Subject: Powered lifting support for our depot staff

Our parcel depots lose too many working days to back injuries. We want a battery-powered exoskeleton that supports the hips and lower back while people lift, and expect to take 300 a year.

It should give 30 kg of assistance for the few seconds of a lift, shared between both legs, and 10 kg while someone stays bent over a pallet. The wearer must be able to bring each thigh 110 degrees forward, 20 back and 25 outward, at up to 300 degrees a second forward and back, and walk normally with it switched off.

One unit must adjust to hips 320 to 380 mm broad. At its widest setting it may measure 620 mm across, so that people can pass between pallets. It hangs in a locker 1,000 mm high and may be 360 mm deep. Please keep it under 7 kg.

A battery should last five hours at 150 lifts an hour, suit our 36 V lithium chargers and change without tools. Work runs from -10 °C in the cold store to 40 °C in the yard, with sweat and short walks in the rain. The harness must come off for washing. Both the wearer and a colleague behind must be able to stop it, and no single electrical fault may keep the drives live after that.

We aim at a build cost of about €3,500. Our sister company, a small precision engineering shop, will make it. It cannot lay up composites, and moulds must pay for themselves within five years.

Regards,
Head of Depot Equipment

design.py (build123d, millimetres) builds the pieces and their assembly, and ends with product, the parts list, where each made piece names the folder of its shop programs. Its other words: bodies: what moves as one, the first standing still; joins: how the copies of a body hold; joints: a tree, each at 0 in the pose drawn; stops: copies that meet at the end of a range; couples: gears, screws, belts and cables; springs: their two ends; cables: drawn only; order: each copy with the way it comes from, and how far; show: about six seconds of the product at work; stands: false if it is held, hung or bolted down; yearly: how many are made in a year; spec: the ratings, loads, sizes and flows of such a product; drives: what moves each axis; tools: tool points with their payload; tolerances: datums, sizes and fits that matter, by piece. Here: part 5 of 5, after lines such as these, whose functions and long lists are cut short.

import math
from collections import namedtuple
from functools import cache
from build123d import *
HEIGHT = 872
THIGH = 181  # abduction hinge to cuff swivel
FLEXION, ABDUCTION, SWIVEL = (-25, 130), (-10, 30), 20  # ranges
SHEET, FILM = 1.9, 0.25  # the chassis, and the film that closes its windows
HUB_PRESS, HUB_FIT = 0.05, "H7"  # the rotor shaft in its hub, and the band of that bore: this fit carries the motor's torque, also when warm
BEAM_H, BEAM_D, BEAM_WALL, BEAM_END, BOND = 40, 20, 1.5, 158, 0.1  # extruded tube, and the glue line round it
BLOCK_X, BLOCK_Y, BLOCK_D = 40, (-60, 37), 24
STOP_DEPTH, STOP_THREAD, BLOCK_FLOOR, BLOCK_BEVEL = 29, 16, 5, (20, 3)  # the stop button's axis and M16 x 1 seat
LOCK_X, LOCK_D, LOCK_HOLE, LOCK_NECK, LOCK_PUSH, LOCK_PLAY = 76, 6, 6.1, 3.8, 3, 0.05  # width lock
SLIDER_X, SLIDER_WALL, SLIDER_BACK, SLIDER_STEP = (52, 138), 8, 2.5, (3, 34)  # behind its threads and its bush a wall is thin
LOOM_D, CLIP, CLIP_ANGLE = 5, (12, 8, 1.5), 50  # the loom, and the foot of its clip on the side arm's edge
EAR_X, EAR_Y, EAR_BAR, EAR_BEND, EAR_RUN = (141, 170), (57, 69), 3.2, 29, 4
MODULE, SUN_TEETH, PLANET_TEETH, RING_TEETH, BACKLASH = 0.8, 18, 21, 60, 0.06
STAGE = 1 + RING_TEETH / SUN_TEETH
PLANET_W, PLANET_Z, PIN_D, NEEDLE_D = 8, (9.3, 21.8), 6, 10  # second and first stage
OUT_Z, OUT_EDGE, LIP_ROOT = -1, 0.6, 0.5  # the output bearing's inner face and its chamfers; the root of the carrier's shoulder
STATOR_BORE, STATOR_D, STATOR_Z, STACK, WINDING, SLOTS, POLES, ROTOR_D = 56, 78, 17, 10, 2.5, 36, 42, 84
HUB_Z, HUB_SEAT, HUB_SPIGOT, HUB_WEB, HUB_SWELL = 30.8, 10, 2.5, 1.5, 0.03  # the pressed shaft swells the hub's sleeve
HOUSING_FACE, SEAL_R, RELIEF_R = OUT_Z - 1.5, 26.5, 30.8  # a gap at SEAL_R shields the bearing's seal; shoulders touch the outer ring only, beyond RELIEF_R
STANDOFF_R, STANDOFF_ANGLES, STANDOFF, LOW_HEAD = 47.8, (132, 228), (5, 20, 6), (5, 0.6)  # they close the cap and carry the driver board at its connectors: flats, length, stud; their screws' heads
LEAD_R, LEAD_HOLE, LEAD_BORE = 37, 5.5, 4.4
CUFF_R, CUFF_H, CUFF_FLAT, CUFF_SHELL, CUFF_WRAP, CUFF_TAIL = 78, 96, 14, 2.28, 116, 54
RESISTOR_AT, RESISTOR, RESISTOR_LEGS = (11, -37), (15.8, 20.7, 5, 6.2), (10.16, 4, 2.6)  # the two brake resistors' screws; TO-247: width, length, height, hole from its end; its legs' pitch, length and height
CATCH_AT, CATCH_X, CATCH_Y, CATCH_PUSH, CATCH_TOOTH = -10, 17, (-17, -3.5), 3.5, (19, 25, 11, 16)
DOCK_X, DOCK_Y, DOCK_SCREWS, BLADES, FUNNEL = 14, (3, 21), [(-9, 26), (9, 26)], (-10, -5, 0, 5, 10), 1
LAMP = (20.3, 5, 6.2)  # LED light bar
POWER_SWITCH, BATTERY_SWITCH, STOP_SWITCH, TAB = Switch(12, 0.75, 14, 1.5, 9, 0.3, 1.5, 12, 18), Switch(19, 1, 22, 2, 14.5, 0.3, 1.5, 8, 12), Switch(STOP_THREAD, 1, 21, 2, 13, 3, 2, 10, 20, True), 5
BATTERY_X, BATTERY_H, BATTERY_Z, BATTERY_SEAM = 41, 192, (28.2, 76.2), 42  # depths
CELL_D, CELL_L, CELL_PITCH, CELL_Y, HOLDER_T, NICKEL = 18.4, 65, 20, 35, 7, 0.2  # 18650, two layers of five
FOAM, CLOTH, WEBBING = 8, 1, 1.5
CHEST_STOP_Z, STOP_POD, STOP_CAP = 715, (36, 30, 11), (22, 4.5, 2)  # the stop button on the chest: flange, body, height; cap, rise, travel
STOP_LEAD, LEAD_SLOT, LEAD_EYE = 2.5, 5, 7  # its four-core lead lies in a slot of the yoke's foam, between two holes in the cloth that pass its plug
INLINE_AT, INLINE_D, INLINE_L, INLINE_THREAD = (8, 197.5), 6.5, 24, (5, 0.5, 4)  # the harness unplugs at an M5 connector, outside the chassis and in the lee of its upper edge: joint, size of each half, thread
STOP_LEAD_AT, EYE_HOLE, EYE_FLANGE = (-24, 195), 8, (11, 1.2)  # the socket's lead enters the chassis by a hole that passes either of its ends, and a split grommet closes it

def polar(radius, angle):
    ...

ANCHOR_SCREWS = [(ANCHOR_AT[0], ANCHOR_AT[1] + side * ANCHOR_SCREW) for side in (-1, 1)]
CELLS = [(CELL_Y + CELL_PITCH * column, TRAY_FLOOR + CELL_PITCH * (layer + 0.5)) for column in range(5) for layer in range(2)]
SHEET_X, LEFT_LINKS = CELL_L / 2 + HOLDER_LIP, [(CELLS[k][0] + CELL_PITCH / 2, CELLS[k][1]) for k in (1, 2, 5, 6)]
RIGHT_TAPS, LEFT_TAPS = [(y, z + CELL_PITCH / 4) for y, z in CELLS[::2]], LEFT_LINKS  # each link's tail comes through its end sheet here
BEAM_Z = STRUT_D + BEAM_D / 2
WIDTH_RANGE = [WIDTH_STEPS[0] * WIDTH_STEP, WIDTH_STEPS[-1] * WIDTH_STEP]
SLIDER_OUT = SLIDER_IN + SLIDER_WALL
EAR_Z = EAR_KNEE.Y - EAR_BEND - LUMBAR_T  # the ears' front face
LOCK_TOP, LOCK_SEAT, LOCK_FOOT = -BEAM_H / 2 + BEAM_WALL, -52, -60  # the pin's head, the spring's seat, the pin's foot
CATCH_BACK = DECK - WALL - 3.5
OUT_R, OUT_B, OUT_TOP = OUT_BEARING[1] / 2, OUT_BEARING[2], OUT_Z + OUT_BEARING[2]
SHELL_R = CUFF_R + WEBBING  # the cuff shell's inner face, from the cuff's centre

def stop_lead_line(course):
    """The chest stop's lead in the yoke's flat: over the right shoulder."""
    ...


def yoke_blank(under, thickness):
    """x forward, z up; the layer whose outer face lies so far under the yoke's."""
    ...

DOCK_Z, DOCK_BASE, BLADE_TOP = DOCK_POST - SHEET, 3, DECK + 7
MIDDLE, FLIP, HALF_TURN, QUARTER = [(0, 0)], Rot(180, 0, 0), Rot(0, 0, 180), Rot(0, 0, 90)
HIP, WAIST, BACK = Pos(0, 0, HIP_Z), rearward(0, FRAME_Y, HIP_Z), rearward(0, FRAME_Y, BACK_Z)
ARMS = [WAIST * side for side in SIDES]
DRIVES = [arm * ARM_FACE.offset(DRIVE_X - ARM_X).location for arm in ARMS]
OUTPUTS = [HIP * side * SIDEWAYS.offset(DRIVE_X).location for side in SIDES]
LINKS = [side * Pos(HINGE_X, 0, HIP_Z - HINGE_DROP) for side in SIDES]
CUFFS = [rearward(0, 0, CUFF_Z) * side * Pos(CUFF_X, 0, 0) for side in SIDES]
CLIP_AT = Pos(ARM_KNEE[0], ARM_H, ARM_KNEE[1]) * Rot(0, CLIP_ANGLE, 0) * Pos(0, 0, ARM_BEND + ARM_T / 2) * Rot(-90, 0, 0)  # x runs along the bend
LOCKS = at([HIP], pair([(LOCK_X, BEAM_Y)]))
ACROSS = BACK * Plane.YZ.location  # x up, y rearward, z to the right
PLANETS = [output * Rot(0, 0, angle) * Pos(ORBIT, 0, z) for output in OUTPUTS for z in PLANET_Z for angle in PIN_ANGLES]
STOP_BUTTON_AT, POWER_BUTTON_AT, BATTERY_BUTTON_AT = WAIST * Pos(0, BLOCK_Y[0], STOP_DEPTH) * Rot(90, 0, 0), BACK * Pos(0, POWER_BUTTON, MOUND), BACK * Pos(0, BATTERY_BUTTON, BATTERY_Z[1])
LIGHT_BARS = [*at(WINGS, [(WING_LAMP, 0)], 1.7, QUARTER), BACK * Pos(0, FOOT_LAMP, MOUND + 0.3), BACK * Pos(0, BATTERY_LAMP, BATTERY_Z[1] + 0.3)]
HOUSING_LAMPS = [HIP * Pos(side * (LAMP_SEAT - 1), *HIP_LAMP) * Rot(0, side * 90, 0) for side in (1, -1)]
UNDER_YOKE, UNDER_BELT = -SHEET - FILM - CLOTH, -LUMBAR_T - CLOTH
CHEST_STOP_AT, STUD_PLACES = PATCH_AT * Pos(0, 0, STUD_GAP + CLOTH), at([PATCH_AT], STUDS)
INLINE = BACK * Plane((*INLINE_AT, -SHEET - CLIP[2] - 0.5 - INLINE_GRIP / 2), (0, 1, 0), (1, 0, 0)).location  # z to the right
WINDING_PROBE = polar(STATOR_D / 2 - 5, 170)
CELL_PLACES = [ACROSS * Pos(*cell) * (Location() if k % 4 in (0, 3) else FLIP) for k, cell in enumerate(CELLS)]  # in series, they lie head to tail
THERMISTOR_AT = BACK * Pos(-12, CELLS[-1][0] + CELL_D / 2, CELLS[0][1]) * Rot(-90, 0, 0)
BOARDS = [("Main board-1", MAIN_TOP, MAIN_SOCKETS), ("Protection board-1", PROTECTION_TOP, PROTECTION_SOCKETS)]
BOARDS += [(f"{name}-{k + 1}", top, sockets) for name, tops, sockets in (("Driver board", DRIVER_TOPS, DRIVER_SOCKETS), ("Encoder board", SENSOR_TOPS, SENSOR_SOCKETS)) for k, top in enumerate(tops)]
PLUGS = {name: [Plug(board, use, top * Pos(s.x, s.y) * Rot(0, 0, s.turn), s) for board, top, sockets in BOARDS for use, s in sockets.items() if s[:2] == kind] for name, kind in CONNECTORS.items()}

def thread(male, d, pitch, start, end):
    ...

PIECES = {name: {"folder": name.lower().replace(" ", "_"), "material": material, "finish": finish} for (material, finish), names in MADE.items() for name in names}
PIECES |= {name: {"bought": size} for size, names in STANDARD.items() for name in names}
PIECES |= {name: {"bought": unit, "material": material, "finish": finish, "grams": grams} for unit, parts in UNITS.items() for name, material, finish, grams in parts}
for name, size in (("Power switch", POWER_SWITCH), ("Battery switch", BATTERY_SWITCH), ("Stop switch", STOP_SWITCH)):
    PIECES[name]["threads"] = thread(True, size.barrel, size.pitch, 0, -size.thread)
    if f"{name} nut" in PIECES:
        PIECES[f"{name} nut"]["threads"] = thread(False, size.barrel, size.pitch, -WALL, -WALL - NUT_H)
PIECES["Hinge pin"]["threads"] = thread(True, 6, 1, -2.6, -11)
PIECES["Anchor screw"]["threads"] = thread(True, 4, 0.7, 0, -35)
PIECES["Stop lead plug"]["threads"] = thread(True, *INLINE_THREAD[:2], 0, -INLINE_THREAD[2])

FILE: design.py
PIECES["Stop lead socket"]["threads"] = thread(False, *INLINE_THREAD[:2], 0, -INLINE_THREAD[2] - 1)
PIECES["Driver standoff"]["threads"] = thread(True, 2.5, 0.45, -0.7, -STANDOFF[2]) + thread(False, 2.5, 0.45, STANDOFF[1], STANDOFF[1] - 5)
PIECES["Driver standoff screw"]["threads"] = thread(True, 2.5, 0.45, 0, -5)
for name in ("Wave washer", "Preload washer"):
    PIECES[name]["flexible"] = True

# ================================================================ product: the frame, the back unit and the battery
UP, DOWN, FRONT, REAR, RIGHT, LEFT = [0, 0, 1], [0, 0, -1], [0, 1, 0], [0, -1, 0], [1, 0, 0], [-1, 0, 0]


def copies(name, count=1, skip=0):
    return [f"{name}-{skip + k + 1}" for k in range(count)]


def one(*names):
    return [f"{name}-1" for name in names]


def joined(kind, these, those):
    """Each of these to its own one of those, or all to the same."""
    return [[a, those[k * len(those) // len(these)], kind] for k, a in enumerate(these)]


def put(names, way=None, travel=30):
    return {"put": names, "from": way, "travel": travel} if way else {"put": names}


def threaded(names):
    return {"put": names, "in_place": "threaded"}


def group(name, way, travel, *steps):
    return [{"group": name, "steps": [s for step in steps for s in (step if isinstance(step, list) else [step])]}, put([f"@{name}"], way, travel)]


def plugs_on(board):
    return [f"{name}-{k + 1}" for name, plugs in PLUGS.items() for k, plug in enumerate(plugs) if plug.board == board]


def fitted_board(board, face, way, travel):
    return group(board, way, travel, put([board]), put(plugs_on(board), face))


def spot(place, *point):
    return [round(c, 3) for c in (place * Pos(*point)).position]


def aim(place, *way):
    return [round(c, 4) for c in ((place * Pos(*way)).position - place.position).normalized()]


def button_joint(name, on, place, size):
    return {"name": name, "type": "slide", "on": on, "moves": name, "at": spot(place, 0, 0, size.height), "axis": aim(place, 0, 0, -1), "range": [0, size.travel]}


STRUTS, LOWER_STRAPS, END_SHEETS = one("Right strut", "Left strut"), one("Right lower strap", "Left lower strap"), one("Right end sheet", "Left end sheet")
BODIES = {
    "frame": one("Centre block"),
    "catch": one("Battery catch"),
    "battery": [*one("Battery tray", "Battery case", "Battery socket", "Thermistor", "Protection board", "Battery switch", "Battery switch nut"), "Light bar-4", *copies("Battery screw", 4), *copies("Cell", 10),
                *copies("Cell ring", 10), *END_SHEETS, *copies("End packing", 2), *copies("Top packing", 2), *copies("Cell holder", 2), *copies("Cell link", 9), *copies("Cell tab", 2), *copies("Protection board screw", 4), *plugs_on("Protection board-1")],
    "stop button": one("Stop button"), "power button": one("Power button"), "battery button": one("Battery button"), "chest stop": one("Chest stop button"),
}

JOINTS = [
    {"name": "catch", "type": "slide", "on": "frame", "moves": "catch", "at": spot(BACK, 0, CATCH_AT, CATCH_BACK), "axis": FRONT, "range": [0, CATCH_PUSH]},
    {"name": "battery", "type": "slide", "on": "frame", "moves": "battery", "at": spot(BACK, 0, BATTERY_H / 2, BATTERY_SEAM), "axis": UP, "range": [0, 120], "after": {"catch": CATCH_PUSH}, "comes_out": True, "holds_by": one("Battery catch", "Battery tray")},
    button_joint("stop button", "frame", STOP_BUTTON_AT, STOP_SWITCH), button_joint("power button", "frame", POWER_BUTTON_AT, POWER_SWITCH), button_joint("battery button", "battery", BATTERY_BUTTON_AT, BATTERY_SWITCH),
    {"name": "chest stop", "type": "slide", "on": "frame", "moves": "chest stop", "at": spot(CHEST_STOP_AT, 0, 0, STOP_POD[2]), "axis": REAR, "range": [0, STOP_CAP[2]]},
]
STOPS_AT = [{"joint": "catch", "at": 0, "between": one("Battery catch", "Back cover")}, {"joint": "catch", "at": CATCH_PUSH, "between": one("Battery catch", "Catch post")}]
SPRINGS = [{"copy": "Catch spring-1", "from": ["frame", spot(BACK, 0, CATCH_AT, 0)], "to": ["catch", spot(BACK, 0, CATCH_AT, CATCH_BACK)]}]
SERIES_PAIRS = [(2 * k, 2 * k + 1) for k in range(5)] + [(k, k + 2) for k in (1, 2, 5, 6)]  # the two cells under each link
JOINS = [
    *joined("glue", copies("Groove cover", 2), STRUTS), *joined("press", copies("Beam dowel", 2), one("Centre block")), *joined("glue", ["Centre block-1", "Lead bush-1", *copies("Beam grommet", 2)], one("Cross beam")),
    *joined("press", copies("Width stop pin", 2), one("Cross beam")), ["Chassis film-1", "Chassis-1", "glue"], ["Chassis grommet-1", "Chassis-1", "press"], ["Top membrane-1", "Back cover-1", "glue"],
    ["Stop lead clip-1", "Chassis-1", "glue"], ["Stop lead socket-1", "Stop lead clip-1", "press"],
    *joined("press", [*copies("Board standoff", 4), *copies("Dock standoff", 2), "Catch post-1"], one("Chassis")),  # self-clinching: the sheet flows into a groove under each head
    *joined("press", copies("Back cover insert", 4), one("Back cover")), *joined("press", copies("Band insert", 4), one("Battery band")),  # knurled inserts, melted in
    *joined("glue", [*copies("Side insert", 2), "Light bar-3"], one("Back cover")), *joined("glue", copies("Light bar", 2), copies("Side insert", 2)), ["Light bar-4", "Battery case-1", "glue"],
    *joined("glue", ["Battery socket-1", *copies("Cell holder", 2)], one("Battery tray")), *[[cell, holder, "press"] for cell in copies("Cell", 10) for holder in copies("Cell holder", 2)],  # the holders' ribs grip the cells
    *[[f"Cell link-{n + 1}", f"Cell-{k + 1}", "weld"] for n, cells in enumerate(SERIES_PAIRS) for k in cells], *joined("weld", copies("Cell tab", 2), ["Cell-1", "Cell-10"]), ["Thermistor-1", "Cell-9", "glue"],
    *joined("glue", copies("Cell ring", 10), copies("Cell", 10)), *joined("glue", END_SHEETS, copies("Cell holder", 2)), *joined("glue", copies("Top packing", 2), copies("Cell holder", 2)), *joined("glue", copies("End packing", 2), END_SHEETS),
    *[[plug, board, "solder"] for board, _, _ in BOARDS for plug in plugs_on(board)],
    *joined("glue", one("Belt pad", "Yoke pad"), one("Belt", "Yoke")), *joined("sew", [*copies("Adjuster tab", 2), *copies("Chest strap", 2)], one("Yoke")), ["Chest stop switch-1", "Stop patch-1", "sew"], *joined("sew", copies("Belt strap", 2), one("Belt")),
    ["Back pad-1", "Yoke pad-1", "glue"],  # by self-adhesive hook and loop
    *joined("press", copies("Stud post", 4), one("Yoke")), *joined("press", copies("Stud ball", 4), copies("Stud post", 4)),  # riveted
    *joined("press", copies("Stud cap", 4), one("Stop patch")), *joined("press", copies("Stud socket", 4), copies("Stud cap", 4)),  # riveted
    *joined("press", copies("Stud socket", 4), copies("Stud ball", 4)),  # snapped on
    # the tabs and the lower straps' feet are looped round their bars and sewn back; the other ends are set and held by their adjusters and buckles
    *joined("tie", copies("Adjuster", 2), copies("Adjuster tab", 2)), *joined("tie", LOWER_STRAPS, copies("Adjuster", 2)), *joined("tie", LOWER_STRAPS, one("Lumbar plate")),
    *joined("tie", copies("Chest strap", 2), one("Chest buckle plug", "Chest buckle socket")), *joined("tie", copies("Belt strap", 2), one("Belt buckle plug", "Belt buckle socket")),
]
FRAME_ORDER = [
    put(one("Centre block")), put(copies("Beam dowel", 2), FRONT), put(one("Stop switch", "Stop button"), DOWN),
    *group("beam", FRONT, 30, put(one("Cross beam")), put(one("Lead bush"), DOWN), put(["Beam grommet-1"], RIGHT), put(["Beam grommet-2"], LEFT)),
    put(STRUTS, FRONT), put(copies("Strut bolt", 4), FRONT), put(copies("Groove cover", 2), FRONT),
    *group("chassis", FRONT, 40, put(one("Chassis")), put([*copies("Board standoff", 4), *copies("Dock standoff", 2), "Catch post-1"], FRONT), put(one("Chassis film"), FRONT), put(one("Chassis grommet"), REAR),
           put(one("Stop lead clip"), FRONT), put(one("Stop lead socket"), RIGHT),
           put(copies("Brake resistor", 2), REAR), put(copies("Resistor screw", 2), FRONT), put(copies("Resistor nut", 2), REAR)), put(copies("Chassis bolt", 4), FRONT),
    *fitted_board("Main board-1", REAR, REAR, 30), put(copies("Main board screw", 4), REAR), put(one("Battery dock"), REAR), put(copies("Dock screw", 2), REAR),
    put(one("Catch spring"), REAR), put(one("Battery catch"), REAR), put(one("Bridge"), REAR),
    *group("back cover", REAR, 60, put(one("Back cover")), put(copies("Back cover insert", 4), FRONT), put(one("Top membrane"), FRONT, 40), put(one("Power switch", "Power button"), REAR), put(one("Power switch nut"), FRONT),
           put(copies("Side insert", 2), REAR), *[put([f"Light bar-{k + 1}"], aim(LIGHT_BARS[k], 0, 0, 1)) for k in range(3)], put(copies("Hanging loop", 2), REAR), put(copies("Loop screw", 4), FRONT, 40),
           group("band", REAR, 40, put(one("Battery band")), put(copies("Band insert", 4), FRONT)), put(copies("Band screw", 4), FRONT, 60)),
    put(copies("Bridge screw", 2), FRONT), put(copies("Anchor sleeve", 4), REAR, 40), put(copies("Shoulder anchor", 2), REAR), put(copies("Anchor washer", 2), FRONT), put(copies("Anchor screw", 2), FRONT, 40),
]
LAST_ORDER = [
    put(one("Lumbar plate"), FRONT), put(copies("Lumbar plate screw", 4), FRONT), *group("belt", FRONT, 60, put(one("Belt")), put(one("Belt pad"), UP, 170), put(one("Belt buckle socket", "Belt buckle plug"), FRONT), threaded(copies("Belt strap", 2))),
    put(copies("Belt washer", 3), FRONT), put(copies("Belt screw", 3), FRONT),
    *group("harness", FRONT, 60, put(one("Yoke")), put(one("Yoke pad"), RIGHT, 330), put(copies("Adjuster", 2), FRONT), threaded(copies("Adjuster tab", 2)), put(one("Chest buckle socket", "Chest buckle plug"), FRONT), threaded(copies("Chest strap", 2)),
           put(copies("Stud post", 4), REAR), put(copies("Stud ball", 4), FRONT),
           group("stop patch", FRONT, 30, put(one("Stop patch")), put(copies("Stud cap", 4), FRONT), put(copies("Stud socket", 4), REAR), put(one("Chest stop switch", "Chest stop button"), FRONT))),
    put([*copies("Yoke washer", 2), "Yoke bar-1"], FRONT), put([*copies("Yoke bar screw", 2), *copies("Yoke screw", 2)], FRONT, 45), put(one("Back pad"), FRONT), threaded(LOWER_STRAPS),
    {"put": one("Stop lead plug"), "path": [[8, 0, 0], [0, 0, 50]]},
    *group("battery", UP, 200, put(one("Battery tray")), put(one("Battery socket"), REAR),
           group("cells", REAR, 50, put(["Cell holder-1"]), *(group(f"cell {k + 1}", LEFT, 30, put([f"Cell-{k + 1}"]), put([f"Cell ring-{k + 1}"], aim(place, 0, 0, 1))) for k, place in enumerate(CELL_PLACES)),
                 put(["Cell holder-2"], LEFT), put(copies("Cell link", 5), RIGHT), put([*copies("Cell link", 4, 5), *copies("Cell tab", 2)], LEFT), put(one("Thermistor"), UP),
                 *(put([name], way) for names in (END_SHEETS, copies("End packing", 2)) for name, way in zip(names, (RIGHT, LEFT))), put(copies("Top packing", 2), REAR)),
           fitted_board("Protection board-1", REAR, REAR, 40), put(copies("Protection board screw", 4), REAR),
           group("battery case", REAR, 50, put(one("Battery case")), put(["Light bar-4"], REAR), put(one("Battery switch", "Battery button"), REAR), put(one("Battery switch nut"), FRONT)),
           put(copies("Battery screw", 2), REAR, 40), put(copies("Battery screw", 2, 2), FRONT, 40)),
]
LAST_ORDER[-1]["aside"] = {"Battery catch-1": [0, CATCH_PUSH, 0]}

# ================================================================ product: each side, from its slide to its cuff
MOTOR_RATED, MOTOR_PEAK, EFFICIENCY, HIP_SPEED = 1.0, 2.5, 0.94, 300
COUPLES, DRIVEN, TOOLS, SIDE_ORDER = [], [], [], []
for n, (hand, out, inward) in enumerate((("right", RIGHT, LEFT), ("left", LEFT, RIGHT))):
    own = lambda name, count=1: copies(name, count, n * count)
    each = lambda *names: [f"{name}-{n + 1}" for name in names]
    shell, lid, drive_cover, hip_cover = one(*(f"{hand.title()} {name}" for name in ("waist shell", "waist lid", "drive cover", "hip cover")))
    driver, encoder = each("Driver board", "Encoder board")
    planets, cups, rollers, shims = (own(name, 6) for name in ("Planet", "Needle bearing cup", "Needle bearing needles", "Planet shim"))
    washers = own("Thrust washer", 2)
    side, lock, hip, carrier, rotor, thigh, cuff = (f"{hand} {name}" for name in ("side", "lock", "hip", "carrier", "rotor", "thigh", "cuff"))
    axle = spot(OUTPUTS[n], 0, 0, OUT_Z + OUT_B / 2)

    BODIES[side] = [*each("Side arm", "Loom clip", "Slider", "Vent membrane", "Corner guard A", "Corner guard B", "Housing lamp", "Drive housing", "Output bearing outer ring", "Output bearing balls", "Ring gear", "Motor stator",
                          "Rotor bearing outer ring", "Cap seal", "Motor cap", "Lead grommet", "Lock spring", "Lock bush", "Gear cover", "Motor thermistor", "Drive dowel", "Drive cover insert", "Hip cover screw", "Hip cover top screw", "Cover tie screw"),
                    *own("Output bearing seal", 2), *own("Encoder post", 2), shell, lid, drive_cover, hip_cover, driver, encoder, *plugs_on(driver), *plugs_on(encoder),
                    *own("Slide liner", 2), *own("Slider screw", 4), *own("Waist shell insert", 4), *own("Waist shell screw", 4), *own("Drive cover screw", 2), *own("Ring gear dowel", 2), *own("Ring gear screw", 7),
                    *own("Motor cap screw", 2), *own("Driver standoff", 2), *own("Driver standoff screw", 2), *own("Drive mount screw", 8), *own("Stop pin", 2), *own("Stop sleeve", 2), *own("Driver board screw", 3), *own("Encoder board screw", 2)]
    BODIES[lock] = each("Lock pin", "Lock button")
    BODIES[hip] = [*each("Output carrier", "Output bearing inner ring", "Preload washer", "Pilot bearing outer ring", "Knuckle", "Knuckle magnet", "Finger guard", "Hinge pin", "Hinge washer", "Hinge nut"), washers[0],
                   *own("Output pin", 3), *own("Knuckle screw", 6), *own("Finger guard screw", 2), *shims[:3]]
    BODIES[carrier] = [*each("First carrier", "Carrier disc", "Sun gear", "Sun bush"), washers[1], *own("Carrier pin", 3), *shims[3:]]
    BODIES[rotor] = each("Rotor shaft", "Rotor hub", "Motor rotor", "Rotor magnet", "Pilot bearing inner ring", "Rotor bearing inner ring")
    BODIES[thigh] = [*each("Thigh link", "Link cover"), *own("Hinge bush", 2), *own("Swivel bush", 2), *own("Link cover screw", 2)]
    BODIES[cuff] = [*each("Cuff bracket", "Swivel axle", "Swivel washer", "Swivel screw", "Wave washer", "Swivel shim", "Cuff shell", "Cuff cover", "Cuff pad", "Cuff strap", "Cuff buckle socket", "Cuff buckle plug", "Strap tab"),
                    *own("Swivel stop pin", 2), *own("Cuff shell screw", 2), *own("Cuff washer", 2), *own("Cuff screw", 2)]
    JOINTS += [
        {"name": f"{hand} width", "type": "slide", "on": "frame", "moves": side, "at": spot(ARMS[n], sum(SLIDER_X) / 2, 0, BEAM_Z), "axis": out, "range": WIDTH_RANGE, "after": {lock: LOCK_PUSH}, "holds_by": [*each("Lock pin"), "Cross beam-1"]},
        {"name": lock, "type": "slide", "on": side, "moves": lock, "at": spot(LOCKS[n], 0, 0, -SLIDER_OUT), "axis": UP, "range": [0, LOCK_PUSH]},
        {"name": hip, "type": "hinge", "on": side, "moves": hip, "at": axle, "axis": RIGHT, "range": list(FLEXION)},
        {"name": carrier, "type": "hinge", "on": side, "moves": carrier, "at": axle, "axis": RIGHT},
        {"name": rotor, "type": "hinge", "on": side, "moves": rotor, "at": axle, "axis": RIGHT},
        {"name": f"{hand} abduction", "type": "hinge", "on": hip, "moves": thigh, "at": spot(LINKS[n], 0, 0, 0), "axis": aim(LINKS[n], 0, -1, 0), "range": list(ABDUCTION), "holds_by": "load"},  # free: the wearer's thigh moves it
        {"name": f"{hand} swivel", "type": "hinge", "on": thigh, "moves": cuff, "at": spot(LINKS[n], 0, 0, -THIGH), "axis": RIGHT, "range": [-SWIVEL, SWIVEL], "holds_by": [*each("Swivel shim"), own("Swivel bush", 2)[1]]},
    ]
    for k, wheel in enumerate(planets):
        name, arm = f"{hand} planet {k + 1}", hip if k < 3 else carrier
        BODIES[name] = [wheel, cups[k], rollers[k]]
        JOINTS.append({"name": name, "type": "hinge", "on": arm, "moves": name, "at": spot(PLANETS[6 * n + k], 0, 0, PLANET_W / 2), "axis": RIGHT})
        COUPLES.append({"follows": name, "drive": arm, "ratio": -RING_TEETH / PLANET_TEETH, "between": [wheel, *each("Ring gear")], "planet": True})
    COUPLES += [{"follows": carrier, "drive": hip, "ratio": STAGE, "between": [*each("Sun gear"), planets[0]], "planet": True},
                {"follows": rotor, "drive": carrier, "ratio": STAGE, "between": [*each("Rotor shaft"), planets[3]], "planet": True}]
    STOPS_AT += [*({"joint": f"{hand} width", "at": end, "between": each("Slider", "Width stop pin")} for end in WIDTH_RANGE),
                 {"joint": lock, "at": 0, "between": [*each("Lock button"), shell]}, {"joint": lock, "at": LOCK_PUSH, "between": each("Lock button", "Slider")},
                 *({"joint": f"{hand} abduction", "at": end, "between": each("Thigh link", "Knuckle")} for end in ABDUCTION),
                 *({"joint": f"{hand} swivel", "at": end, "between": [own("Swivel stop pin", 2)[0], *each("Thigh link")]} for end in (-SWIVEL, SWIVEL))]
    SPRINGS.append({"copy": each("Lock spring")[0], "from": [side, spot(LOCKS[n], 0, 0, -SLIDER_OUT)], "to": [lock, spot(LOCKS[n], 0, 0, LOCK_SEAT)]})
    DRIVEN.append({"joint": hip, "by": each("Motor stator", "Motor rotor"), "rated": int(MOTOR_RATED * STAGE**2 * EFFICIENCY), "peak": int(MOTOR_PEAK * STAGE**2 * EFFICIENCY), "speed": HIP_SPEED, "brake": False})
    TOOLS.append({"on": each("Cuff shell")[0], "at": spot(CUFFS[n], 0, 0, 0), "payload_kg": 15})  # half of the 30 kg of assistance, a push on the thigh and not a weight that is carried
    JOINS += [
        *joined("press", own("Waist shell insert", 4), [shell]), [*each("Drive cover insert"), drive_cover, "press"],  # knurled inserts, melted in
        [*each("Loom clip", "Side arm"), "glue"], [*each("Drive dowel", "Side arm"), "press"], [*each("Lock bush", "Slider"), "press"],
        *joined("glue", each("Corner guard A", "Corner guard B", "Housing lamp"), [drive_cover]), *joined("glue", each("Vent membrane"), [shell]), [*each("Lock pin", "Lock button"), "glue"],
        *joined("press", [*each("Output bearing outer ring", "Lead grommet"), *own("Stop pin", 2), *own("Encoder post", 2), *own("Ring gear dowel", 2)], each("Drive housing")), *joined("press", own("Stop sleeve", 2), own("Stop pin", 2)),
        *joined("press", own("Output bearing seal", 2), each("Output bearing outer ring")),
        *joined("press", [*each("Output bearing inner ring"), *own("Output pin", 3)], each("Output carrier")), *joined("press", cups, planets),
        *joined("press", own("Carrier pin", 3), each("First carrier")), [*each("Sun bush", "Sun gear"), "press"], *joined("glue", each("Sun gear", "Carrier disc"), each("First carrier")),
        *joined("glue", each("Motor stator", "Gear cover"), each("Ring gear")), [*each("Motor thermistor", "Motor stator"), "glue"], [*each("Motor rotor", "Rotor hub"), "glue"], [*each("Rotor magnet", "Rotor shaft"), "glue"],
        [*each("Rotor shaft", "Rotor hub"), "press"], [*each("Rotor bearing inner ring", "Rotor hub"), "glue"], [*each("Rotor bearing outer ring", "Motor cap"), "press"],
        [*each("Knuckle magnet", "Knuckle"), "glue"], *joined("press", own("Hinge bush", 2) + own("Swivel bush", 2), each("Thigh link")), *joined("press", own("Swivel stop pin", 2) + each("Swivel axle"), each("Cuff bracket")),
        [*each("Cuff pad", "Cuff cover"), "glue"], [*each("Cuff strap", "Cuff cover"), "sew"], [*each("Strap tab", "Cuff strap"), "sew"], *joined("linked", each("Cuff buckle socket", "Cuff buckle plug"), each("Cuff strap")),
    ]

    def stage(first):
        wheels = (group(f"{hand} planet {k + 1}", out, 30, put([planets[k]]), put([cups[k], rollers[k]], out)) for k in range(first, first + 3))
        return [put(shims[first : first + 3], out), *(step for wheel in wheels for step in wheel)]

    drive = group(f"{hand} drive", out, 40, put(each("Drive housing")), put(own("Ring gear dowel", 2), out), put(own("Stop pin", 2) + own("Encoder post", 2), inward), put([*own("Stop sleeve", 2), *each("Lead grommet")], inward),
                  put(each("Output bearing outer ring", "Output bearing balls", "Output bearing inner ring") + own("Output bearing seal", 2), out),
                  group(f"{hand} output", out, 40, put(each("Output carrier")), put(own("Output pin", 3), out), put(each("Preload washer"), out), put(each("Pilot bearing outer ring", "Pilot bearing inner ring"), out)),
                  put(each("Ring gear"), out), put(own("Ring gear screw", 7), out), group(f"{hand} stator", out, 30, put(each("Motor stator")), put(each("Motor thermistor"), inward)), put(washers[:1], out), stage(0),
                  group(carrier, out, 30, put(each("First carrier")), put(own("Carrier pin", 3), out), put(each("Sun gear"), inward), put(each("Sun bush"), inward), put(each("Carrier disc"), inward)),
                  put(washers[1:], out), stage(3), put(each("Gear cover"), out),
                  group(rotor, out, 40, put(each("Rotor hub")), put(each("Rotor shaft"), inward), put(each("Motor rotor"), inward), put(each("Rotor magnet"), out)), put(each("Cap seal"), out),
                  group(f"{hand} cap", out, 30, put(each("Motor cap")), put(each("Rotor bearing outer ring", "Rotor bearing inner ring"), inward)), put(own("Motor cap screw", 2) + own("Driver standoff", 2), out))
    leg = group(f"{hand} leg", DOWN, 40, put(each("Thigh link")), put(own("Hinge bush", 2)[:1], REAR), put(own("Hinge bush", 2)[1:], FRONT), put(own("Swivel bush", 2)[:1], inward), put(own("Swivel bush", 2)[1:], out),
                group(cuff, inward, 30, put(each("Cuff bracket")), put(each("Swivel axle"), inward, 45), put(own("Swivel stop pin", 2), out), put(each("Cuff shell"), inward), put(own("Cuff shell screw", 2), inward)),
                put(each("Swivel shim"), out), put(each("Wave washer"), out), put(each("Swivel washer"), out), put(each("Swivel screw"), out),
                put(each("Link cover"), out, 40), put(own("Link cover screw", 2), out))
    SIDE_ORDER += [
        *group(side, out, 120, put(each("Slider")), put(each("Lock bush"), DOWN), put(own("Slide liner", 2), FRONT), put(each("Side arm"), FRONT), put(own("Slider screw", 4), FRONT),
               put(each("Loom clip"), aim(ARMS[n] * CLIP_AT, 0, 0, 1), 10), put(each("Drive dowel"), out),
               drive, put(own("Drive mount screw", 8), out),
               put(each("Knuckle"), inward), put(own("Knuckle screw", 6), inward), put(each("Knuckle magnet"), inward), put(each("Finger guard"), inward), put(own("Finger guard screw", 2), inward),
               fitted_board(encoder, out, inward, 30), put(own("Encoder board screw", 2), inward), fitted_board(driver, inward, out, 30), put(own("Driver board screw", 3) + own("Driver standoff screw", 2), out)),
        put(each("Width stop pin"), REAR),
        *group(lock, DOWN, 50, put(each("Lock button")), put(each("Lock pin"), UP), put(each("Lock spring"), UP, 40)),
        *group(f"{hand} waist shell", REAR, 120, put([shell]), put(own("Waist shell insert", 4), FRONT), put(each("Vent membrane"), REAR)), put([lid], FRONT), put(own("Waist shell screw", 4), FRONT),
        *group(f"{hand} drive cover", out, 40, put([drive_cover]), put(each("Drive cover insert"), inward), put(each("Housing lamp"), inward), put(each("Corner guard A", "Corner guard B"), out)),
        put(own("Drive cover screw", 2), out, 40), put([hip_cover], inward, 40), put(each("Hip cover screw", "Hip cover top screw", "Cover tie screw"), inward, 50),
        *leg, put(each("Hinge pin"), REAR, 50), put(each("Hinge washer"), FRONT), put(each("Hinge nut"), FRONT),
        *group(f"{hand} cuff band", inward, 10, put(each("Cuff cover")), put(each("Cuff pad"), UP, 100), put(each("Cuff buckle socket", "Cuff buckle plug"), inward), threaded(each("Cuff strap")), put(each("Strap tab"), REAR)),
        put(own("Cuff washer", 2), inward), put(own("Cuff screw", 2), inward),
    ]

# ================================================================ product: cables
# Rails
#   Battery, 36 V (30 to 42), 15 A: ten cells in series, through the protection board (20 A fuse, cell taps, thermistor, charge and discharge cut-off) and the blade dock to the main board's 15 A fuse. The battery button wakes it.
#   Drives, 36 V, 12 A: two soft-start drive switches in series on the main board. One loom a side carries the rail (4 x 0.5 mm2) with the CAN pair.
#   Each drive switch has its own stop channel, through one contact of both stop buttons; either channel cuts the rail at once. The controller feeds and reads both, finds a bridged or crossed core by comparing and pulsing them,
#   and tries each switch alone against the rail's voltage at every start.
#   Above 43.3 V a chopper on the main board puts the braking energy that a full battery can't take into the two brake resistors in series on the chassis: 10 ohm, 4.3 A, 187 W.
#   Logic, 3.3 V, 0.5 A: a converter on the main board, started by the power button; it feeds the controller, radio, inertial sensor, CAN transceiver and three light bars.
#   Each driver board makes 12 V, 0.1 A for its gate drivers and 3.3 V, 0.15 A for its controller, CAN transceiver, both encoders and the housing lamp.
#   Every pole and phase of the drives takes two contacts of its plug, 17 A together. No two power plugs with different pins fit the same socket on a board.
# Loads
#   Motor, each hip: three half bridges on its driver board, by three 0.75 mm2 leads; 5 A rated, 12.5 A peak. The thermistor in its winding shares the plug, and the driver lowers the current as it warms. There is no brake.
#   Rotor encoder: a chip on the driver board, over the rotor magnet. Output encoder: the encoder board, over the knuckle magnet, by a six-core lead to the driver board.
#   Stop buttons: four-core leads to the main board. Power button, brake resistors and light bars: two-core leads. Battery button, battery lamp and thermistor: leads to the protection board.
def run(body, place, *stations):
    """Stations of a cable: (x, y, z) and its direction there."""
    return [[body, spot(place, *s[:3]), aim(place, *s[3:])] for s in stations]


def plugged(body, board, use, leaving, across=0):
    """The station at the back of a plug."""
    place, series = next((plug.place, plug.socket.series) for plugs in PLUGS.values() for plug in plugs if plug[:2] == (board, use))
    way = 1 if leaving else -1
    return run(body, place, (across, 0, series.height + series.reach, 0, 0, way) if series.upright else (across, -series.reach, series.height / 2, 0, -way, 0))


def cable(d, finish, *runs):
    return {"d": d, "finish": f"{finish} rubber", "through": [station for stations in runs for station in stations]}


def twin(offset, *runs):
    """The two cores of a switch's or lamp's lead, side by side."""
    stations = [station for stations in runs for station in stations]
    return [cable(1, colour, [[body, [c + way * o for c, o in zip(point, offset)], heading] for body, point, heading in stations]) for colour, way in (("red", 0.55), ("black", -0.55))]


def down_the_strut(side, inset, depth):
    """From the back unit into the strut's channel and down it to the window."""
    line = [(45, 305, 0.1, -1), (52, 265, 0.14, -1), (58, 200, 0, -1), (58, 150, 0, -1), (42, 104.5, -0.54, -1), (25, 66, -0.15, -1), (20.5, 40, 0, -1)]
    return run("frame", WAIST, *((side * (x - inset), y, depth, side * dx, dy, 0) for x, y, dx, dy in line))


def over_the_shoulder():
    """The chest stop's lead: through the yoke's cloth, along the slot of its foam, then down the cloth's front."""
    course, outside = yoke_blank(CLOTH, FOAM).course, FOAM + CLOTH + STOP_LEAD / 2 + 0.2
    start, bend, end = (Vector(*point, FOAM / 2) for point in stop_lead_line(course))
    stations = [(Vector(start.X, start.Y, FOAM + CLOTH / 2), Vector(0.5, -0.8, -1))]
    stations += [(a + (b - a) * k, b - a) for a, b, shares in ((start, bend, (0.15, 0.5, 0.8)), (bend, end, (0.2, 0.5, 0.85))) for k in shares]
    stations += [(Vector(end.X, end.Y, FOAM + CLOTH / 2), Vector(1, 0, 1)), *((Vector(course.along(place), end.Y, outside), Vector(1, 0, 0)) for place in (3.33, 3.55, 3.8, 4.05))]
    return run("frame", QUARTER, *((*course.spot(*p), *(course.spot(*(p + way.normalized())) - course.spot(*p))) for p, way in stations))


MAIN, GUARD = "Main board-1", "Protection board-1"
LAMP_BACK = (0, 0, -LAMP[2], 0, 0, 1)
LEG_TIPS, LEAD_X = RESISTOR_AT[1] + RESISTOR[1] - RESISTOR[3] + RESISTOR_LEGS[1], SHEET_X + FILM + 1.6  # the pack's leads run outside its end sheets
MOTOR_LEADS = [(1.8, colour, dx, y, across, [(-LEAD_R + dx, y, STATOR_Z - WINDING, 0, 0, -1)]) for colour, dx, y, across in (("yellow", 0.6, 1, 1.5), ("green", -1.2, 0, -1.5), ("blue", 0.6, -1, -4.5))]
MOTOR_LEADS += [(0.8, "white", -0.9, way * 1.5, 4.5 + way * 0.5, [(WINDING_PROBE[0] - 2, WINDING_PROBE[1] + way * 0.5, STATOR_Z - WINDING - 0.8, -0.5, -1, 0), (-LEAD_R - 0.9, way * 1.5, OUT_TOP, 0, 0, -1)]) for way in (1, -1)]
CABLES = [
    cable(4.5, "black", run("frame", BACK, (0, DOCK_Y[1], DOCK_Z + 6, 0, 1, 0), (0, DOCK_Y[1] + 9, DOCK_Z + 6, 0, 1, -0.2)), plugged("frame", MAIN, "dock", False)),
    cable(STOP_LEAD, "black", plugged("frame", MAIN, "stop", True), run("frame", BACK, (22, 116, 22, 0, -1, 0), (27, 60, 18, 0, -1, -0.2), (26, 42, 14.5, 0.2, -1, -0.1), (35, 24, 13, 1, -1, 0)), down_the_strut(1, -3.4, 13),
          run("frame", WAIST, (24.5, 16, 12, 0, -1, 0), (21, 6, 22, -0.4, -0.3, 1), (10, 0, 29, -1, -0.3, 0), (0, -12, STOP_DEPTH, 0, -1, 0), (0, BLOCK_Y[0] + STOP_SWITCH.depth + TAB, STOP_DEPTH, 0, -1, 0))),
    cable(STOP_LEAD, "black", plugged("frame", MAIN, "chest stop", True), run("frame", BACK, (-23, 184, 22.5, -0.1, 1, 0), (*STOP_LEAD_AT, 10, 0, 0, -1), (*STOP_LEAD_AT, -SHEET, 0, 0, -1)), run("frame", INLINE, (0, 0, -INLINE_L, 0, 0, 1))),
    cable(STOP_LEAD, "black", run("frame", INLINE, (0, 0, INLINE_L, 0, 0, 1), (0.5, -1, INLINE_L + 22, 0, -0.1, 1)), over_the_shoulder(), run("frame", CHEST_STOP_AT, (0, -STOP_POD[1] / 2, 3, 0, 1, 0))),
    *(cable(1.8, colour, plugged("frame", MAIN, "resistor", True, 1.5 * s), run("frame", BACK, (-11 + s, 104, 14, 0.3, -1, 0.3), (s, 76, 16, 0.1, -1, 0), (8 * s, 52, 15, 0.2 * s, -1, -0.2), (18 * s, 30, 4, 0.1 * s, -1, -0.1),
                                                                              (s * (RESISTOR_AT[0] + RESISTOR_LEGS[0] / 2), LEG_TIPS, RESISTOR_LEGS[2], 0, -1, 0))) for colour, s in (("black", 1), ("red", -1))),
    cable(1.8, "black", run("frame", BACK, *((s * (RESISTOR_AT[0] - RESISTOR_LEGS[0] / 2), LEG_TIPS - 1, RESISTOR_LEGS[2], 1, 0, 0) for s in (-1, 1)))),
    *twin(RIGHT, plugged("frame", MAIN, "power", True), run("frame", BACK, (-23, 132, 22, 0, -1, 0), (-23, 100, 22, 0, -1, 0), (-17, 56, 17, 0.1, -1, -0.1), (-17, 25, 15, 0, -1, 0), (-12, -14, 10, 0.2, -1, 0), (-7, -25, 11, 1, -0.4, 0.3)),
          run("frame", POWER_BUTTON_AT, (0, 0, -POWER_SWITCH.depth - TAB, 0, 0, 1))),
    *twin(RIGHT, plugged("frame", MAIN, "foot lamp", True), run("frame", BACK, (-13, 138, 21, 0, -1, 0), (-9, 62, 21, 0, -1, 0), (-4, 40, 8, 0.1, -1, -0.2), (0, 10, 6, 0.3, -1, 0), (11, -12, 9, 0, -1, 0.2), (6, -35, 20, -0.6, -0.4, 1)), run("frame", LIGHT_BARS[2], LAMP_BACK)),
    cable(2, "black", run("battery", BACK, (-CELL_L / 2, CELLS[0][0] - 12, CELLS[0][1], 0, -1, 0.3), (-34.5, 19.5, 43, -1, 0, 0.8), (-LEAD_X, 27, 45, 0, 1, 0), (-LEAD_X, 122, 45, 0, 1, 0), (-34.5, 129, 53, 0.5, 0.5, 1), (-27, 133, 61, 1, 0.2, 0.2)),
          plugged("battery", GUARD, "cells", False, -3)),
    cable(2, "red", run("battery", ACROSS, (CELLS[-1][0] + 12, CELLS[-1][1], -CELL_L / 2, 1, 0.3, 0.3), (133, 65, -24, 0.2, 0, 1)), plugged("battery", GUARD, "cells", False, 3)),
    *(cable(2, colour, plugged("battery", GUARD, "output", True, across), run("battery", BACK, (26 + across / 2, 134, z + 6, 1, 0, 0), (LEAD_X, 124, z + 1, 0, -1, -0.1), (LEAD_X, 80, z, 0, -1, 0), (LEAD_X, 26, z, 0, -1, 0),
                                                                              (25, 18, z - 4, -1, 0, -0.3), (10 + across, 16, BATTERY_SEAM, 0, 0, -1))) for colour, across, z in (("red", 3, 54.5), ("black", -3, 57))),
    *(cable(2, "white", plugged("battery", GUARD, f"{hand} taps", True), run("battery", BACK, (s * 33, 144, 51, s * 0.2, -1, 0), (s * LEAD_X, 128, z + 1, 0, -1, -0.1), (s * LEAD_X, y + 4, z, 0, -1, 0), (s * (CELL_L / 2 + NICKEL), y, z, -s, 0, 0)))
      for hand, s, (y, z) in (("right", 1, RIGHT_TAPS[-1]), ("left", -1, LEFT_TAPS[-1]))),
    *twin(RIGHT, plugged("battery", GUARD, "thermistor", True), run("battery", BACK, (-21, 167, 50, 0.1, -1, 0), (-6, 144, 48, 0.3, -1, 0), (-6, 131, 44, -0.2, -1, -0.4)), run("battery", THERMISTOR_AT, (0, 0, 2, 0, 1, -0.4))),
    *twin(RIGHT, plugged("battery", GUARD, "button", True), run("battery", BACK, (18, 166, 52, -0.5, -1, 0), (6, 152, 52, -1, -0.5, 0.2)), run("battery", BATTERY_BUTTON_AT, (0, 0, -BATTERY_SWITCH.depth - TAB, 0, 0, 1))),
    *twin(RIGHT, plugged("battery", GUARD, "lamp", True), run("battery", LIGHT_BARS[3], LAMP_BACK)),
]
for n, (hand, s) in enumerate((("right", 1), ("left", -1))):
    side, driver, encoder = f"{hand} side", f"Driver board-{n + 1}", f"Encoder board-{n + 1}"
    CABLES += [
        cable(LOOM_D, "black", plugged("frame", MAIN, f"{hand} loom", True), run("frame", BACK, (s * 18.5, 45, 9.5, 0, -1, 0), (s * 31.5, 22, 8, s, -0.7, 0)), down_the_strut(s, 0, 6),
              run("frame", WAIST, (s * 20.5, 22, 6, 0, -1, 0), (s * 25, 0, 17, s * 0.5, -0.6, 0.7), (s * 50, -4, BEAM_Z, s, 0.1, 0), (s * 110, 0, BEAM_Z, s, 0, 0), (s * (BEAM_END - 2), 0, BEAM_Z, s, 0, 0)),
              run(side, ARMS[n], (178, 14, 24, 0.5, 1, -0.3), (176, 38, 12, -0.5, 0.6, -1), (178, 34, -9, 0.8, -0.5, -0.8)),  # slack for the width slide
              run(side, ARMS[n] * CLIP_AT, *((x, 0, CLIP[2] + 0.5 + LOOM_D / 2, 1, 0, 0) for x in (-3, 3))), run(side, ARMS[n], (229, 20, -22, 1, -0.25, -0.3)), plugged(side, driver, "loom", False)),
        *(cable(d, colour, run(side, DRIVES[n], *start, (-LEAD_R + dx, y, HOUSING_FACE, 0, 0, -1), (-45, 2 * y, -9.4, -1, 0, 0), (-72, 2 * y - 12, -12 + dx, -1, -0.8, 0), (-91, 2 * y - 28, 1 + dx, -0.5, 0, 1),
                               (-92 - dx, 2 * y - 20, 22, 0.4, 0.8, 1)), plugged(side, driver, "motor", False, across))
          for d, colour, dx, y, across, start in MOTOR_LEADS),
        cable(3.2, "grey", plugged(side, encoder, "driver", True), run(side, DRIVES[n], (-60, -4, -15, -1, -0.6, -0.1), (-73, -28, -12, -0.8, -1, 0.4), (-86, -36, 3, -0.5, 0, 1), (-86, -32, 26, 0.5, 0.3, 1)), plugged(side, driver, "encoder", False)),
        *twin(UP, run(side, HOUSING_LAMPS[n], (0, 0, -4, 0, 0, -1)), run(side, HIP, (s * 220, -96, 35, 0, 1, 0), (s * 232, -82, 33 if s > 0 else 0, s, 0.6, 0 if s > 0 else -2)), plugged(side, driver, "lamp", False)),
        *twin(UP, plugged("frame", MAIN, f"{hand} lamp", True), run("frame", BACK, (s * 31, 145, 22, s, -1, 0), (s * 55, 90, 22, s * 0.3, -1, 0), (s * 54, 30, 22, 0, -1, 0), (s * 64, 18, 22, s, 0.4, 0), (s * 70, 45, 20, s * 0.3, 1, -0.1),
                                                                    (s * 85, 82, 15, s * 0.2, 1, 0.1)), run("frame", LIGHT_BARS[n], LAMP_BACK)),  # its loop lets the back cover lie beside the chassis while it is plugged in
    ]

# a cuff's push at the full assistance, a hip's peak torque, a taut lower strap's pull and the yoke's; the wearer's back and shoulders take the reaction, at the belt and the yoke
LOADS = [*({"on": f"Cuff shell-{n + 1}", "newtons": 147, "way": FRONT, "at": spot(CUFFS[n], 0, 0, -CUFF_FLAT - SHELL_R)} for n in range(2)),
         *({"joint": f"{hand} hip", "newton_metres": 44} for hand in ("right", "left")),
         {"on": "Lumbar plate-1", "newtons": 100, "way": aim(HIP, 0, *polar(1, 40)), "at": spot(WAIST, sum(EAR_X) / 2, EAR_Y[1], EAR_Z)},
         {"on": "Yoke bar-1", "newtons": 190, "way": FRONT, "at": spot(BACK, 0, ANCHOR_SCREWS[0][1], UNDER_YOKE)}]

product = {
    "name": "Electric lumbar assist exoskeleton",
    "yearly": 300,
    "pieces": PIECES,
    "bodies": BODIES,
    "joins": JOINS,
    "joints": JOINTS,
    "stops": STOPS_AT,
    "couples": COUPLES,
    "springs": SPRINGS,
    "drives": DRIVEN,
    "tools": TOOLS,
    "cables": CABLES,
    "order": FRAME_ORDER + SIDE_ORDER + LAST_ORDER,
    "show": [
        {"move": {"right hip": 85, "left hip": 85, "right abduction": 14, "left abduction": 14, "right swivel": -12, "left swivel": -12}, "seconds": 1.4},
        {"light": True, "seconds": 0.3},
        {"move": {"right hip": 0, "left hip": 0, "right abduction": 0, "left abduction": 0, "right swivel": 0, "left swivel": 0}, "seconds": 1.5},
        {"move": {"right hip": 35, "left hip": -20, "right swivel": 8, "left swivel": -8}, "seconds": 0.8},
        {"move": {"right hip": -20, "left hip": 35, "right swivel": -8, "left swivel": 8}, "seconds": 1.1},
        {"move": {"right hip": 0, "left hip": 0, "right swivel": 0, "left swivel": 0}, "seconds": 0.8},
    ],
    "stands": False,
    "tolerances": {"Rotor hub": {"features": [{"at": [HUB_SEAT / 2, 0, HUB_Z + HUB_WEB], "size": HUB_FIT}]}},
    "spec": {"size": [515, 324, HEIGHT], "grams": 6500, "volts": 36, "run_hours": 5, "loads": LOADS},
}
